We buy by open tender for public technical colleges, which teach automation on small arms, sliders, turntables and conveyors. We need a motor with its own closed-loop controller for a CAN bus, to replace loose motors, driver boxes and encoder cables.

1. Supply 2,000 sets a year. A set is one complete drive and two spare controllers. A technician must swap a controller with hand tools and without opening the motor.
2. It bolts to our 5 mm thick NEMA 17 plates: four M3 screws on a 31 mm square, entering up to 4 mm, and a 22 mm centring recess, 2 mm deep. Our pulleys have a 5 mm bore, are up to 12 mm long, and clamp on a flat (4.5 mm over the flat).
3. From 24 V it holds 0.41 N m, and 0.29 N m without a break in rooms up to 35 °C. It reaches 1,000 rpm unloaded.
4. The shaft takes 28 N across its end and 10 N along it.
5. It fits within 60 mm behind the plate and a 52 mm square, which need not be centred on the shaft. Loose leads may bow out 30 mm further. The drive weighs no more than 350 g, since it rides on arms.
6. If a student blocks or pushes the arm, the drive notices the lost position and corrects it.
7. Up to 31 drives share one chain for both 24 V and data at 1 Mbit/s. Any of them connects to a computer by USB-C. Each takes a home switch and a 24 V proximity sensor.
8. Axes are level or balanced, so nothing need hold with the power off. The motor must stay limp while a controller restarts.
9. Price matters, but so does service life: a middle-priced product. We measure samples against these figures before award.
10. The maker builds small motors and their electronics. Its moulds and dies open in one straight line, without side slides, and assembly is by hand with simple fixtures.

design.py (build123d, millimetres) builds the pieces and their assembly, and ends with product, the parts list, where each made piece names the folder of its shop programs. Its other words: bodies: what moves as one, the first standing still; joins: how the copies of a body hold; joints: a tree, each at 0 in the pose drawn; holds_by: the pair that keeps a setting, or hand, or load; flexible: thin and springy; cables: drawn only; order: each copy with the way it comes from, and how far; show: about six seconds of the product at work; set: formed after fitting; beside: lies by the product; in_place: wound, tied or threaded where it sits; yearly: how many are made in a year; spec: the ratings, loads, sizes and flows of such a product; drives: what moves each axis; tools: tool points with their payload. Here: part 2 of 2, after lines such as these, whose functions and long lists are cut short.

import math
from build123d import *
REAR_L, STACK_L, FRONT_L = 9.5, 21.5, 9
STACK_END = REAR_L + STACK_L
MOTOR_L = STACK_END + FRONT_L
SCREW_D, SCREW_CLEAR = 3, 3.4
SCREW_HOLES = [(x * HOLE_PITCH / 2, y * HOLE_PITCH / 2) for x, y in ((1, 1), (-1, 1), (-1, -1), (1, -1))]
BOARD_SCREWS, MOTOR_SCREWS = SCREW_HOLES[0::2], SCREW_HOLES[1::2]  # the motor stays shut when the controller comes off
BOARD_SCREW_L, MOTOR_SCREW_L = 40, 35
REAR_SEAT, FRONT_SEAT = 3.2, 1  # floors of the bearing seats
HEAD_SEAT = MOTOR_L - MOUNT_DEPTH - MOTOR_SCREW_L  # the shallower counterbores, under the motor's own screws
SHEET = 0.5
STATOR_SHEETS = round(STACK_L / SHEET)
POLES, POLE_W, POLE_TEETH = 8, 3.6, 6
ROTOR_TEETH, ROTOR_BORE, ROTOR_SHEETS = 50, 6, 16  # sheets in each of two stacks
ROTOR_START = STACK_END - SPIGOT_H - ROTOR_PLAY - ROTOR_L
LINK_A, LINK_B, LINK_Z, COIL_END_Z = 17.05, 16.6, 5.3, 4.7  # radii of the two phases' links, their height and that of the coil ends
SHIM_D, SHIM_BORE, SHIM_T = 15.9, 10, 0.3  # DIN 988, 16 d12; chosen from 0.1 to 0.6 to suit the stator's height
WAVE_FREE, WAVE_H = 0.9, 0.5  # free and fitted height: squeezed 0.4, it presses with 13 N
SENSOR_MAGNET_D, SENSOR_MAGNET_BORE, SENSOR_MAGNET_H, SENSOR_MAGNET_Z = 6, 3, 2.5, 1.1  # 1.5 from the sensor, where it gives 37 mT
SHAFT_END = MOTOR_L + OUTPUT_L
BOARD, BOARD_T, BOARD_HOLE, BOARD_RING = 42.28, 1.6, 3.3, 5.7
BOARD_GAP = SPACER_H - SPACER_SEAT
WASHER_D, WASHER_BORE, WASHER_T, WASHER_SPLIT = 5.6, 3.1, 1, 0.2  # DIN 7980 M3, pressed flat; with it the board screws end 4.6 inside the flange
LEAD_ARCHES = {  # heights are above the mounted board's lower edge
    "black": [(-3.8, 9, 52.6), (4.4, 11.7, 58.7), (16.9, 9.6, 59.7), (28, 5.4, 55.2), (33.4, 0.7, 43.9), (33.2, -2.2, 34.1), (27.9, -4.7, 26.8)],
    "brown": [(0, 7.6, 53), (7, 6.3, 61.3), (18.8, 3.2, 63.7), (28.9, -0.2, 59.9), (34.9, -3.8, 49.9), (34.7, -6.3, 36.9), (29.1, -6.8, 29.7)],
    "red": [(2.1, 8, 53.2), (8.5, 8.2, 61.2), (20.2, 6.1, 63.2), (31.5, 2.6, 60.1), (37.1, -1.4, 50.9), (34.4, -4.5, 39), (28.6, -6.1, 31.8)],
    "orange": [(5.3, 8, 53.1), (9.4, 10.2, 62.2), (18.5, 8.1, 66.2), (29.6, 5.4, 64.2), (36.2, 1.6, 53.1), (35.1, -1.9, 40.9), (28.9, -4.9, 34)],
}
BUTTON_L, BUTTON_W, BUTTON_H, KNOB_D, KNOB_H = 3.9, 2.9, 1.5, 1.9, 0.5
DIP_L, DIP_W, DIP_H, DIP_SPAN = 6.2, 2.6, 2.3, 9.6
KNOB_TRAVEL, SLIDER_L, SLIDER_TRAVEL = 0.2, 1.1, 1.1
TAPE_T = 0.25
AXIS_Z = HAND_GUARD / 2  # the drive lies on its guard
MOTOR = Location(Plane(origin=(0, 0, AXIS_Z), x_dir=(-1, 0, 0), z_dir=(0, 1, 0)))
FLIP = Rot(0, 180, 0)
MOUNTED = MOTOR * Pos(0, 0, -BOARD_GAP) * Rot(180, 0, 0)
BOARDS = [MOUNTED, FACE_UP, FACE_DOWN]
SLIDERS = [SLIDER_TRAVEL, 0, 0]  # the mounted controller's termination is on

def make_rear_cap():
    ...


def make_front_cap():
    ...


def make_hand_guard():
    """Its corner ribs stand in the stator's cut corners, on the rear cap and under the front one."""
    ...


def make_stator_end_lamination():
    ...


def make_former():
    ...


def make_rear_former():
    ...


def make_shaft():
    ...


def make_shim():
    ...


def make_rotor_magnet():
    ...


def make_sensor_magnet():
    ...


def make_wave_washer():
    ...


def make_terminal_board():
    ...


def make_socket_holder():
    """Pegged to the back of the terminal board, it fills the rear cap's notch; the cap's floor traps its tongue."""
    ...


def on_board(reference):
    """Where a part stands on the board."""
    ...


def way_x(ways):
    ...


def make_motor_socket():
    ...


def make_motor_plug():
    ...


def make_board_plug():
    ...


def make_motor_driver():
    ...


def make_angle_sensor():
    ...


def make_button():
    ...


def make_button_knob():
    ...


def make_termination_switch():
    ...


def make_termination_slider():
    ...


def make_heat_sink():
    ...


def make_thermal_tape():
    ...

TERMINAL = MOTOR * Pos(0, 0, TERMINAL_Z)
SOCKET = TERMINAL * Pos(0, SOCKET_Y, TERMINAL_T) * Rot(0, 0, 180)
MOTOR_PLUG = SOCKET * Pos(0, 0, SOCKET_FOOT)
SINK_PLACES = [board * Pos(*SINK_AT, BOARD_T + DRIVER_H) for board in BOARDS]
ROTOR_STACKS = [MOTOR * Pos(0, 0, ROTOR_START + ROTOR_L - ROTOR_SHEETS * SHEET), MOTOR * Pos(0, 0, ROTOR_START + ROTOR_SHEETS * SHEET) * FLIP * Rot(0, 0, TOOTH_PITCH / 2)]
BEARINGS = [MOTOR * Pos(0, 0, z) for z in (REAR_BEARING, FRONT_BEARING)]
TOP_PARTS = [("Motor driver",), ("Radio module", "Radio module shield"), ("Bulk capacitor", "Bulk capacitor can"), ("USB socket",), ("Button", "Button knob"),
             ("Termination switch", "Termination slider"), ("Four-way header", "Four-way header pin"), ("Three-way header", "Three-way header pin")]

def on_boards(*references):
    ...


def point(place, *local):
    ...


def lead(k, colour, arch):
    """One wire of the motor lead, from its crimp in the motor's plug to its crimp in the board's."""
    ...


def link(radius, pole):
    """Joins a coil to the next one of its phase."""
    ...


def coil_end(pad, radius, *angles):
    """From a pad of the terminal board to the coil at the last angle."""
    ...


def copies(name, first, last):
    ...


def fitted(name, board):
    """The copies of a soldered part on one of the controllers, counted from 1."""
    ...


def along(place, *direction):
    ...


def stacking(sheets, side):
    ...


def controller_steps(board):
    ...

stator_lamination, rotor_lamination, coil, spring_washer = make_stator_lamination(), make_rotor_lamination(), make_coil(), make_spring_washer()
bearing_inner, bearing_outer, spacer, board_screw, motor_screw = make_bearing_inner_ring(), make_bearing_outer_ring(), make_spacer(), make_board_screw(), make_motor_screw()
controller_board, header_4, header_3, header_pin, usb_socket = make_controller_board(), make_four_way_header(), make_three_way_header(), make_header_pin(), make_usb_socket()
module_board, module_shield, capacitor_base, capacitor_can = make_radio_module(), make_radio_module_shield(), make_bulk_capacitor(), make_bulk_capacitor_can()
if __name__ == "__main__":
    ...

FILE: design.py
    driver, sensor, button_body, button_knob, switch_body, switch_slider = make_motor_driver(), make_angle_sensor(), make_button(), make_button_knob(), make_termination_switch(), make_termination_slider()
    thermal_tape, heat_sink = make_thermal_tape(), make_heat_sink()
    assembly = Compound(children=[
        MOTOR * Pos(0, 0, MOTOR_L) * FLIP * make_front_cap(),  # Front cap-1
        MOTOR * make_rear_cap(),  # Rear cap-1
        MOTOR * make_hand_guard(),  # Hand guard-1
        *[MOTOR * Pos(0, 0, REAR_L + k * SHEET) * stator_lamination for k in range(STATOR_SHEETS - 1)],  # Stator lamination
        MOTOR * Pos(0, 0, STACK_END - SHEET) * make_stator_end_lamination(),  # Stator end lamination-1
        MOTOR * Pos(0, 0, STACK_END) * make_former(),  # Former-1
        MOTOR * Pos(0, 0, REAR_L) * FLIP * make_rear_former(),  # Rear former-1
        *[MOTOR * Pos(0, 0, REAR_L + STACK_L / 2) * Rot(0, 0, 360 / POLES * k) * coil for k in range(POLES)],  # Coil
        MOTOR * make_shaft(),  # Shaft-1
        *[stack * Pos(0, 0, k * SHEET) * rotor_lamination for stack in ROTOR_STACKS for k in range(ROTOR_SHEETS)],  # Rotor lamination
        MOTOR * Pos(0, 0, ROTOR_START + ROTOR_SHEETS * SHEET) * make_rotor_magnet(),  # Rotor magnet-1
        *[place * bearing_inner for place in BEARINGS],  # Bearing inner ring
        *[place * bearing_outer for place in BEARINGS],  # Bearing outer ring
        MOTOR * Pos(0, 0, REAR_SEAT) * make_shim(),  # Shim-1
        MOTOR * Pos(0, 0, REAR_SEAT + SHIM_T) * make_wave_washer(),  # Wave washer-1
        MOTOR * Pos(0, 0, SENSOR_MAGNET_Z) * make_sensor_magnet(),  # Sensor magnet-1
        TERMINAL * make_terminal_board(),  # Terminal board-1
        SOCKET * make_motor_socket(),  # Motor socket-1
        MOTOR * make_socket_holder(),  # Socket holder-1
        *[MOTOR * Pos(x, y, HEAD_SEAT) * FLIP * motor_screw for x, y in MOTOR_SCREWS],  # Motor screw
        *[MOTOR * Pos(x, y, -BOARD_GAP) * spacer for x, y in BOARD_SCREWS],  # Spacer
        *[MOTOR * Pos(x, y, -BOARD_GAP - BOARD_T) * FLIP * spring_washer for x, y in BOARD_SCREWS],  # Spring washer
        *[MOTOR * Pos(x, y, -BOARD_GAP - BOARD_T - WASHER_T) * FLIP * board_screw for x, y in BOARD_SCREWS],  # Board screw
        *[board * controller_board for board in BOARDS],  # Controller board
        *[place * module_board for place in on_boards("U1")],  # Radio module
        *[place * module_shield for place in on_boards("U1")],  # Radio module shield
        *[place * driver for place in on_boards("U2")],  # Motor driver
        *[board * FLIP * sensor for board in BOARDS],  # Angle sensor
        *[place * capacitor_base for place in on_boards("C1")],  # Bulk capacitor
        *[place * capacitor_can for place in on_boards("C1")],  # Bulk capacitor can
        *[place * usb_socket for place in on_boards("J6")],  # USB socket
        *[place * button_body for place in on_boards("SW1", "SW2")],  # Button
        *[place * button_knob for place in on_boards("SW1", "SW2")],  # Button knob
        *[place * switch_body for place in on_boards("SW3")],  # Termination switch
        *[place * Pos(slid, 0) * switch_slider for place, slid in zip(on_boards("SW3"), SLIDERS)],  # Termination slider
        *[place * header_4 for place in on_boards("J1", "J2", "J3")],  # Four-way header
        *[place * header_3 for place in on_boards("J4", "J5")],  # Three-way header
        *[place * Pos(x, 0) * header_pin for place in on_boards("J1", "J2", "J3") for x in way_x(4)],  # Four-way header pin
        *[place * Pos(x, 0) * header_pin for place in on_boards("J4", "J5") for x in way_x(3)],  # Three-way header pin
        *[place * thermal_tape for place in SINK_PLACES],  # Thermal tape
        *[place * Pos(0, 0, TAPE_T) * heat_sink for place in SINK_PLACES],  # Heat sink
        MOTOR_PLUG * make_motor_plug(),  # Motor plug-1
        MOUNTED * on_board("J3") * make_board_plug(),  # Board plug-1
    ])

REAR, FRONT = [0, -1, 0], [0, 1, 0]
STATOR = copies("Stator lamination", 1, STATOR_SHEETS - 1) + ["Stator end lamination-1"]
FRONT_STACK, REAR_STACK = copies("Rotor lamination", 1, ROTOR_SHEETS), copies("Rotor lamination", ROTOR_SHEETS + 1, 2 * ROTOR_SHEETS)
COILS = copies("Coil", 1, POLES)
SOLDERED = ["Angle sensor", *(unit[-1] if "header" in unit[0] else unit[0] for unit in TOP_PARTS)]

product = {
    "name": "CANStepper closed-loop stepper controller on a NEMA 17 motor",
    "yearly": 2000,
    "pieces": {
        "Front cap": {"folder": "front_cap", "material": "aluminium A380", "finish": "black paint",
                      "threads": [{"male": False, "d": SCREW_D, "pitch": 0.5, "from": [x, y, 0], "to": [x, y, FRONT_L]} for x, y in SCREW_HOLES]},
        "Rear cap": {"folder": "rear_cap", "material": "aluminium A380", "finish": "black paint"},
        "Hand guard": {"folder": "hand_guard", "material": "PA6-GF30", "finish": "black plastic"},
        "Stator lamination": {"folder": "stator_lamination", "material": "electrical steel M400-50A", "finish": "blackened steel"},
        "Stator end lamination": {"folder": "stator_end_lamination", "material": "electrical steel M400-50A", "finish": "blackened steel"},
        "Rotor lamination": {"folder": "rotor_lamination", "material": "electrical steel M400-50A", "finish": "steel"},
        "Former": {"folder": "former", "material": "PA6-GF30", "finish": "white plastic"},
        "Rear former": {"folder": "rear_former", "material": "PA6-GF30", "finish": "white plastic", "set": True},
        "Shaft": {"folder": "shaft", "material": "stainless steel 303", "finish": "ground steel"},
        "Socket holder": {"folder": "socket_holder", "material": "PA6", "finish": "black plastic"},
        "Terminal board": {"folder": "terminal_board", "material": "FR4", "finish": "#1d6b35 plastic"},
        "Controller board": {"folder": "controller_board", "material": "FR4", "finish": "#1d6b45 plastic"},
        "Heat sink": {"folder": "heat_sink", "material": "aluminium 6063-T6", "finish": "black anodised"},
        "Coil": {"bought": "enamelled copper wire 0.335 mm, class 155, coil of 48 turns, 1.35 A", "material": "copper", "finish": "copper", "grams": 2.6},
        "Rotor magnet": {"bought": "ring magnet 24 x 6.2 x 1.5, oriented along, supplied unmagnetised, neodymium N42SH", "material": "neodymium", "finish": "nickel", "grams": 4.7},
        "Sensor magnet": {"bought": "ring magnet 6 x 3 x 2.5, magnetised across, neodymium N35SH", "material": "neodymium", "finish": "nickel", "grams": 0.4},
        "Bearing inner ring": {"bought": "BEARING 625"},
        "Bearing outer ring": {"bought": "BEARING 625"},
        "Shim": {"bought": "shim ring 10 x 16 x 0.3, steel, DIN 988", "material": "steel", "finish": "bright steel", "grams": 0.29},
        "Wave washer": {"bought": f"wave spring washer for bearing 625, 15.6 x 12.8 x 0.2, free height {WAVE_FREE}, 13 N at {WAVE_H}", "material": "spring steel", "finish": "bright steel", "grams": 0.098, "flexible": True},
        "Spacer": {"bought": "aluminium round spacer M3 x 3, plain, outside 6", "material": "aluminium", "finish": "plain aluminium", "grams": 0.16},
        "Spring washer": {"bought": "spring lock washer M3, DIN 7980, square section, 3.1 x 5.6 x 1", "material": "zinc steel", "finish": "zinc steel", "grams": 0.102},
        "Motor screw": {"bought": f"ISO7380 M3x{MOTOR_SCREW_L}"},
        "Board screw": {"bought": f"ISO4762 M3x{BOARD_SCREW_L}", "finish": "steel"},
        "Radio module": {"bought": "ESP32-C3-WROOM-02 module, 3.3 V", "material": "FR4", "finish": "black plastic", "grams": 0.7},
        "Radio module shield": {"bought": "ESP32-C3-WROOM-02 module, 3.3 V", "material": "nickel silver", "finish": "nickel", "grams": 1},
        "Motor driver": {"bought": "TMC2240 stepper driver chip, TQFN32, 36 V 2.1 A RMS, 1 W", "material": "epoxy", "finish": "#2b2b2e plastic", "grams": 0.07},
        "Angle sensor": {"bought": "MT6701CT magnetic angle sensor chip, 14 bit, SOP-8", "material": "epoxy", "finish": "#222224 plastic", "grams": 0.08},
        "Bulk capacitor": {"bought": "electrolytic capacitor 100 uF 35 V, 6.3 x 7.7", "material": "PPS", "finish": "black plastic", "grams": 0.1},
        "Bulk capacitor can": {"bought": "electrolytic capacitor 100 uF 35 V, 6.3 x 7.7", "material": "aluminium", "finish": "aluminium", "grams": 0.35},
        "USB socket": {"bought": "USB Type-C receptacle, 16 pins", "material": "stainless steel", "finish": "nickel", "grams": 0.6},
        "Button": {"bought": "tactile switch 3.9 x 2.9 x 2, surface mount, 50 mA", "material": "stainless steel", "finish": "steel", "grams": 0.04},
        "Button knob": {"bought": "tactile switch 3.9 x 2.9 x 2, surface mount, 50 mA", "material": "PA6", "finish": "black plastic", "grams": 0.01},
        "Termination switch": {"bought": "DIP switch, one pole, surface mount, 25 mA", "material": "PPS", "finish": "black plastic", "grams": 0.09},
        "Termination slider": {"bought": "DIP switch, one pole, surface mount, 25 mA", "material": "PA6", "finish": "#efe6d2 plastic", "grams": 0.01},
        "Four-way header": {"bought": "JST S4B-PH-K header, 2 A", "material": "PA6", "finish": "#f2efe8 plastic", "grams": 0.15},
        "Four-way header pin": {"bought": "JST S4B-PH-K header, 2 A", "material": "brass", "finish": "tin", "grams": 0.02},
        "Three-way header": {"bought": "JST S3B-PH-K header, 2 A", "material": "PA6", "finish": "#f2efe8 plastic", "grams": 0.12},
        "Three-way header pin": {"bought": "JST S3B-PH-K header, 2 A", "material": "brass", "finish": "tin", "grams": 0.02},
        "Motor socket": {"bought": "PH 2.0 side-entry socket, six ways, surface mount, 2 A", "material": "PA6", "finish": "#efe6d6 plastic", "grams": 0.3},
        "Motor plug": {"bought": "JST PHR-6 plug with crimp contacts, 2 A", "material": "PA6", "finish": "#f2efe8 plastic", "grams": 0.4},
        "Board plug": {"bought": "JST PHR-4 plug with crimp contacts, 2 A", "material": "PA6", "finish": "#f2efe8 plastic", "grams": 0.3},
        "Thermal tape": {"bought": "thermal pad, adhesive on both sides, 8.8 x 8.8 x 0.25", "material": "acrylic", "finish": "grey plastic", "grams": 0.03},
    },
    "bodies": {"frame": ["Front cap-1"], "rotor": ["Shaft-1", *FRONT_STACK, *REAR_STACK, "Rotor magnet-1", "Sensor magnet-1", *copies("Bearing inner ring", 1, 2)],
               "reset knob": ["Button knob-1"], "boot knob": ["Button knob-2"], "slider": ["Termination slider-1"]},
    "joins": [
        *[[a, b, "press"] for stack in (STATOR, FRONT_STACK, REAR_STACK) for a, b in zip(stack, stack[1:])],
        *[[sheet, "Shaft-1", "press"] for sheet in FRONT_STACK + REAR_STACK],
        *[["Rotor magnet-1", stack[0], "magnet"] for stack in (FRONT_STACK, REAR_STACK)],
        *[[ring, "Shaft-1", "press"] for ring in copies("Bearing inner ring", 1, 2)],
        *[[coil, former, "tie"] for coil in COILS for former in ("Former-1", "Rear former-1")],
        ["Rear former-1", "Terminal board-1", "stake"], ["Socket holder-1", "Terminal board-1", "press"],
        ["Sensor magnet-1", "Shaft-1", "glue"],
        ["Motor socket-1", "Terminal board-1", "solder"],
        *[[copy, f"Controller board-{board}", "solder"] for board in (1, 2, 3) for name in SOLDERED for copy in fitted(name, board)],
        *[[f"Thermal tape-{board}", f"Motor driver-{board}", "glue"] for board in (1, 2, 3)],
        *[[f"Heat sink-{board}", f"Thermal tape-{board}", "glue"] for board in (1, 2, 3)],
        ["Motor plug-1", "Motor socket-1", "snap"], ["Board plug-1", "Four-way header-3", "snap"],
    ],
    "joints": [
        {"name": "shaft", "type": "hinge", "on": "frame", "moves": "rotor", "at": [0, MOTOR_L, AXIS_Z], "axis": FRONT},
        *[{"name": name, "type": "slide", "on": "frame", "moves": f"{name} knob", "at": point(MOUNTED * on_board(f"SW{k}"), 0, 0, BUTTON_H), "axis": FRONT, "range": [0, KNOB_TRAVEL]}
          for k, name in enumerate(("reset", "boot"), 1)],
        {"name": "termination", "type": "slide", "on": "frame", "moves": "slider", "at": point(MOUNTED * on_board("SW3"), 0, 0, DIP_H), "axis": along(MOUNTED, 1, 0, 0),
         "range": [-SLIDER_TRAVEL, 0], "holds_by": ["Termination slider-1", "Termination switch-1"]},
    ],
    "drives": [{"joint": "shaft", "by": ["Coil-1", "Rotor magnet-1"], "rated": 0.29, "peak": 0.41, "speed": 6000, "brake": False}],
    "tools": [{"on": "Shaft-1", "at": [0, SHAFT_END, AXIS_Z], "payload_kg": 2.8}],
    # 24 V, 2 A a contact: from the trunk's fused tap at J1, through fuse F1 to driver U2 and proximity input J5. J2 hands on data only.
    # Suppressor D1 holds that rail to about 30 V when the load drives the motor, and shorts a reversed supply through F1.
    # 3.3 V, 0.5 A: converter U5, fed from the fused 24 V through D2; it supplies U1, U3, U4, the driver's logic and switch input J4. USB carries data only.
    # Motor, 1.35 A a phase, which U1 sets within the range that R9 and R10, in series, give the driver: U2, J3, black and brown for phase A, red and orange for B, terminal board, four coils in series each, wound left and right in turn.
    # Encoder: U4 lies on the board behind the shaft's magnet and needs no cable.
    # Stop: a bus command drops the driver's enable; R8 holds it off while the processor is in reset. There is no brake and no fan.
    # Bus: U1's eFuse UART_PRINT_CONTROL is burnt to 3 when the firmware is loaded, so a node that restarts sends no boot log on its CAN pin.
    "cables": [
        *[lead(k, colour, arch) for k, (colour, arch) in enumerate(LEAD_ARCHES.items())],
        *[link(LINK_A, pole) for pole in (2, 4, 6)], *[link(LINK_B, pole) for pole in (5, 7, 1)],
        coil_end(0, LINK_A, 40, 22, 12, 4), coil_end(1, LINK_A, 60, 68, 78, 86), coil_end(2, LINK_B - 0.45, 124, 124), coil_end(3, LINK_B, 140, 158, 180, 202, 214, 221),
    ],
    "order": [
        {"group": "front stack", "steps": stacking(FRONT_STACK, FRONT)},
        {"group": "rear stack", "steps": stacking(REAR_STACK, REAR)},
        {"group": "rotor", "steps": [
            {"put": ["Shaft-1"]},
            *[{"put": [unit], "from": REAR, "travel": 30} for unit in ("@front stack", "Rotor magnet-1", "@rear stack")],  # a toothed fixture sets the half pitch
            {"put": ["Bearing inner ring-1", "Bearing outer ring-1"], "from": REAR, "travel": 10},
            {"put": ["Bearing inner ring-2", "Bearing outer ring-2"], "from": FRONT, "travel": 30}]},
        {"group": "terminal", "steps": [{"put": ["Terminal board-1"]}, {"put": ["Motor socket-1"], "from": FRONT, "travel": 10}]},
        {"group": "stator", "steps": [
            *stacking(STATOR, FRONT),
            {"put": ["Rear former-1"], "from": REAR, "travel": 15},
            {"put": ["Former-1"], "from": FRONT, "travel": 15},
            {"put": COILS, "in_place": "wound"},
            {"put": ["@terminal"], "from": REAR, "travel": 15},  # onto the four studs, which are staked before the coil ends are soldered
            {"put": ["Socket holder-1"], "from": REAR, "travel": 10}]},
        *[{"group": f"controller {board}", "steps": controller_steps(board)} for board in (1, 2, 3)],
        {"put": ["Rear cap-1"]},  # it lies with its seat upward, which holds shim and washer until the bearing follows
        {"put": ["Shim-1"], "from": FRONT, "travel": 12},
        {"put": ["Wave washer-1"], "from": FRONT, "travel": 12},
        {"put": ["@stator"], "from": FRONT, "travel": 15},
        {"put": ["@rotor"], "from": FRONT, "travel": 40},
        {"put": ["Hand guard-1"], "from": FRONT, "travel": 60},
        {"put": ["Front cap-1"], "from": FRONT, "travel": 35},
        {"put": copies("Motor screw", 1, 2), "from": REAR, "travel": 40},
        # the closed motor is magnetised in a pulse coil, before the sensor's magnet goes on
        {"put": ["Sensor magnet-1"], "from": REAR, "travel": 10},
        {"put": copies("Spacer", 1, 2), "from": REAR, "travel": 10},
        {"put": ["@controller 1"], "from": REAR, "travel": 20},
        *[{"group": f"screw {k}", "steps": [{"put": [f"Board screw-{k}"]}, {"put": [f"Spring washer-{k}"], "from": FRONT, "travel": 45}]} for k in (1, 2)],
        *[{"put": [f"@screw {k}"], "from": REAR, "travel": 50} for k in (1, 2)],
        {"put": ["Motor plug-1"], "from": [0, 0, 1], "travel": 12},
        {"put": ["Board plug-1"], "from": [1, 0, 0], "travel": 10},
        {"put": ["@controller 2"], "from": [0, 0, 1], "travel": 50},
        {"put": ["@controller 3"], "from": [0, 0, 1], "travel": 50},
    ],
    "beside": [copy for board in (2, 3) for step in controller_steps(board) for copy in step["put"]],
    "show": [{"light": True, "seconds": 0.5}, {"move": {"shaft": 90}, "seconds": 0.7}, {"move": {"shaft": 180}, "seconds": 0.7},
             {"move": {"shaft": 1440}, "seconds": 2.2}, {"move": {"shaft": 0}, "seconds": 2.2}],
    "spec": {
        "grams": 353,  # estimate: 326 for the mounted unit with its guard and 13.5 for each loose controller
        "volts": 24, "watts": 12,  # holding at full current
        "mates": [["Front cap-1", "NEMA 17"]],
        "loads": [{"on": "Shaft-1", "newtons": 28, "way": [0, 0, -1], "at": [0, SHAFT_END, AXIS_Z]}, {"joint": "shaft", "newton_metres": 0.41}],
    },
}
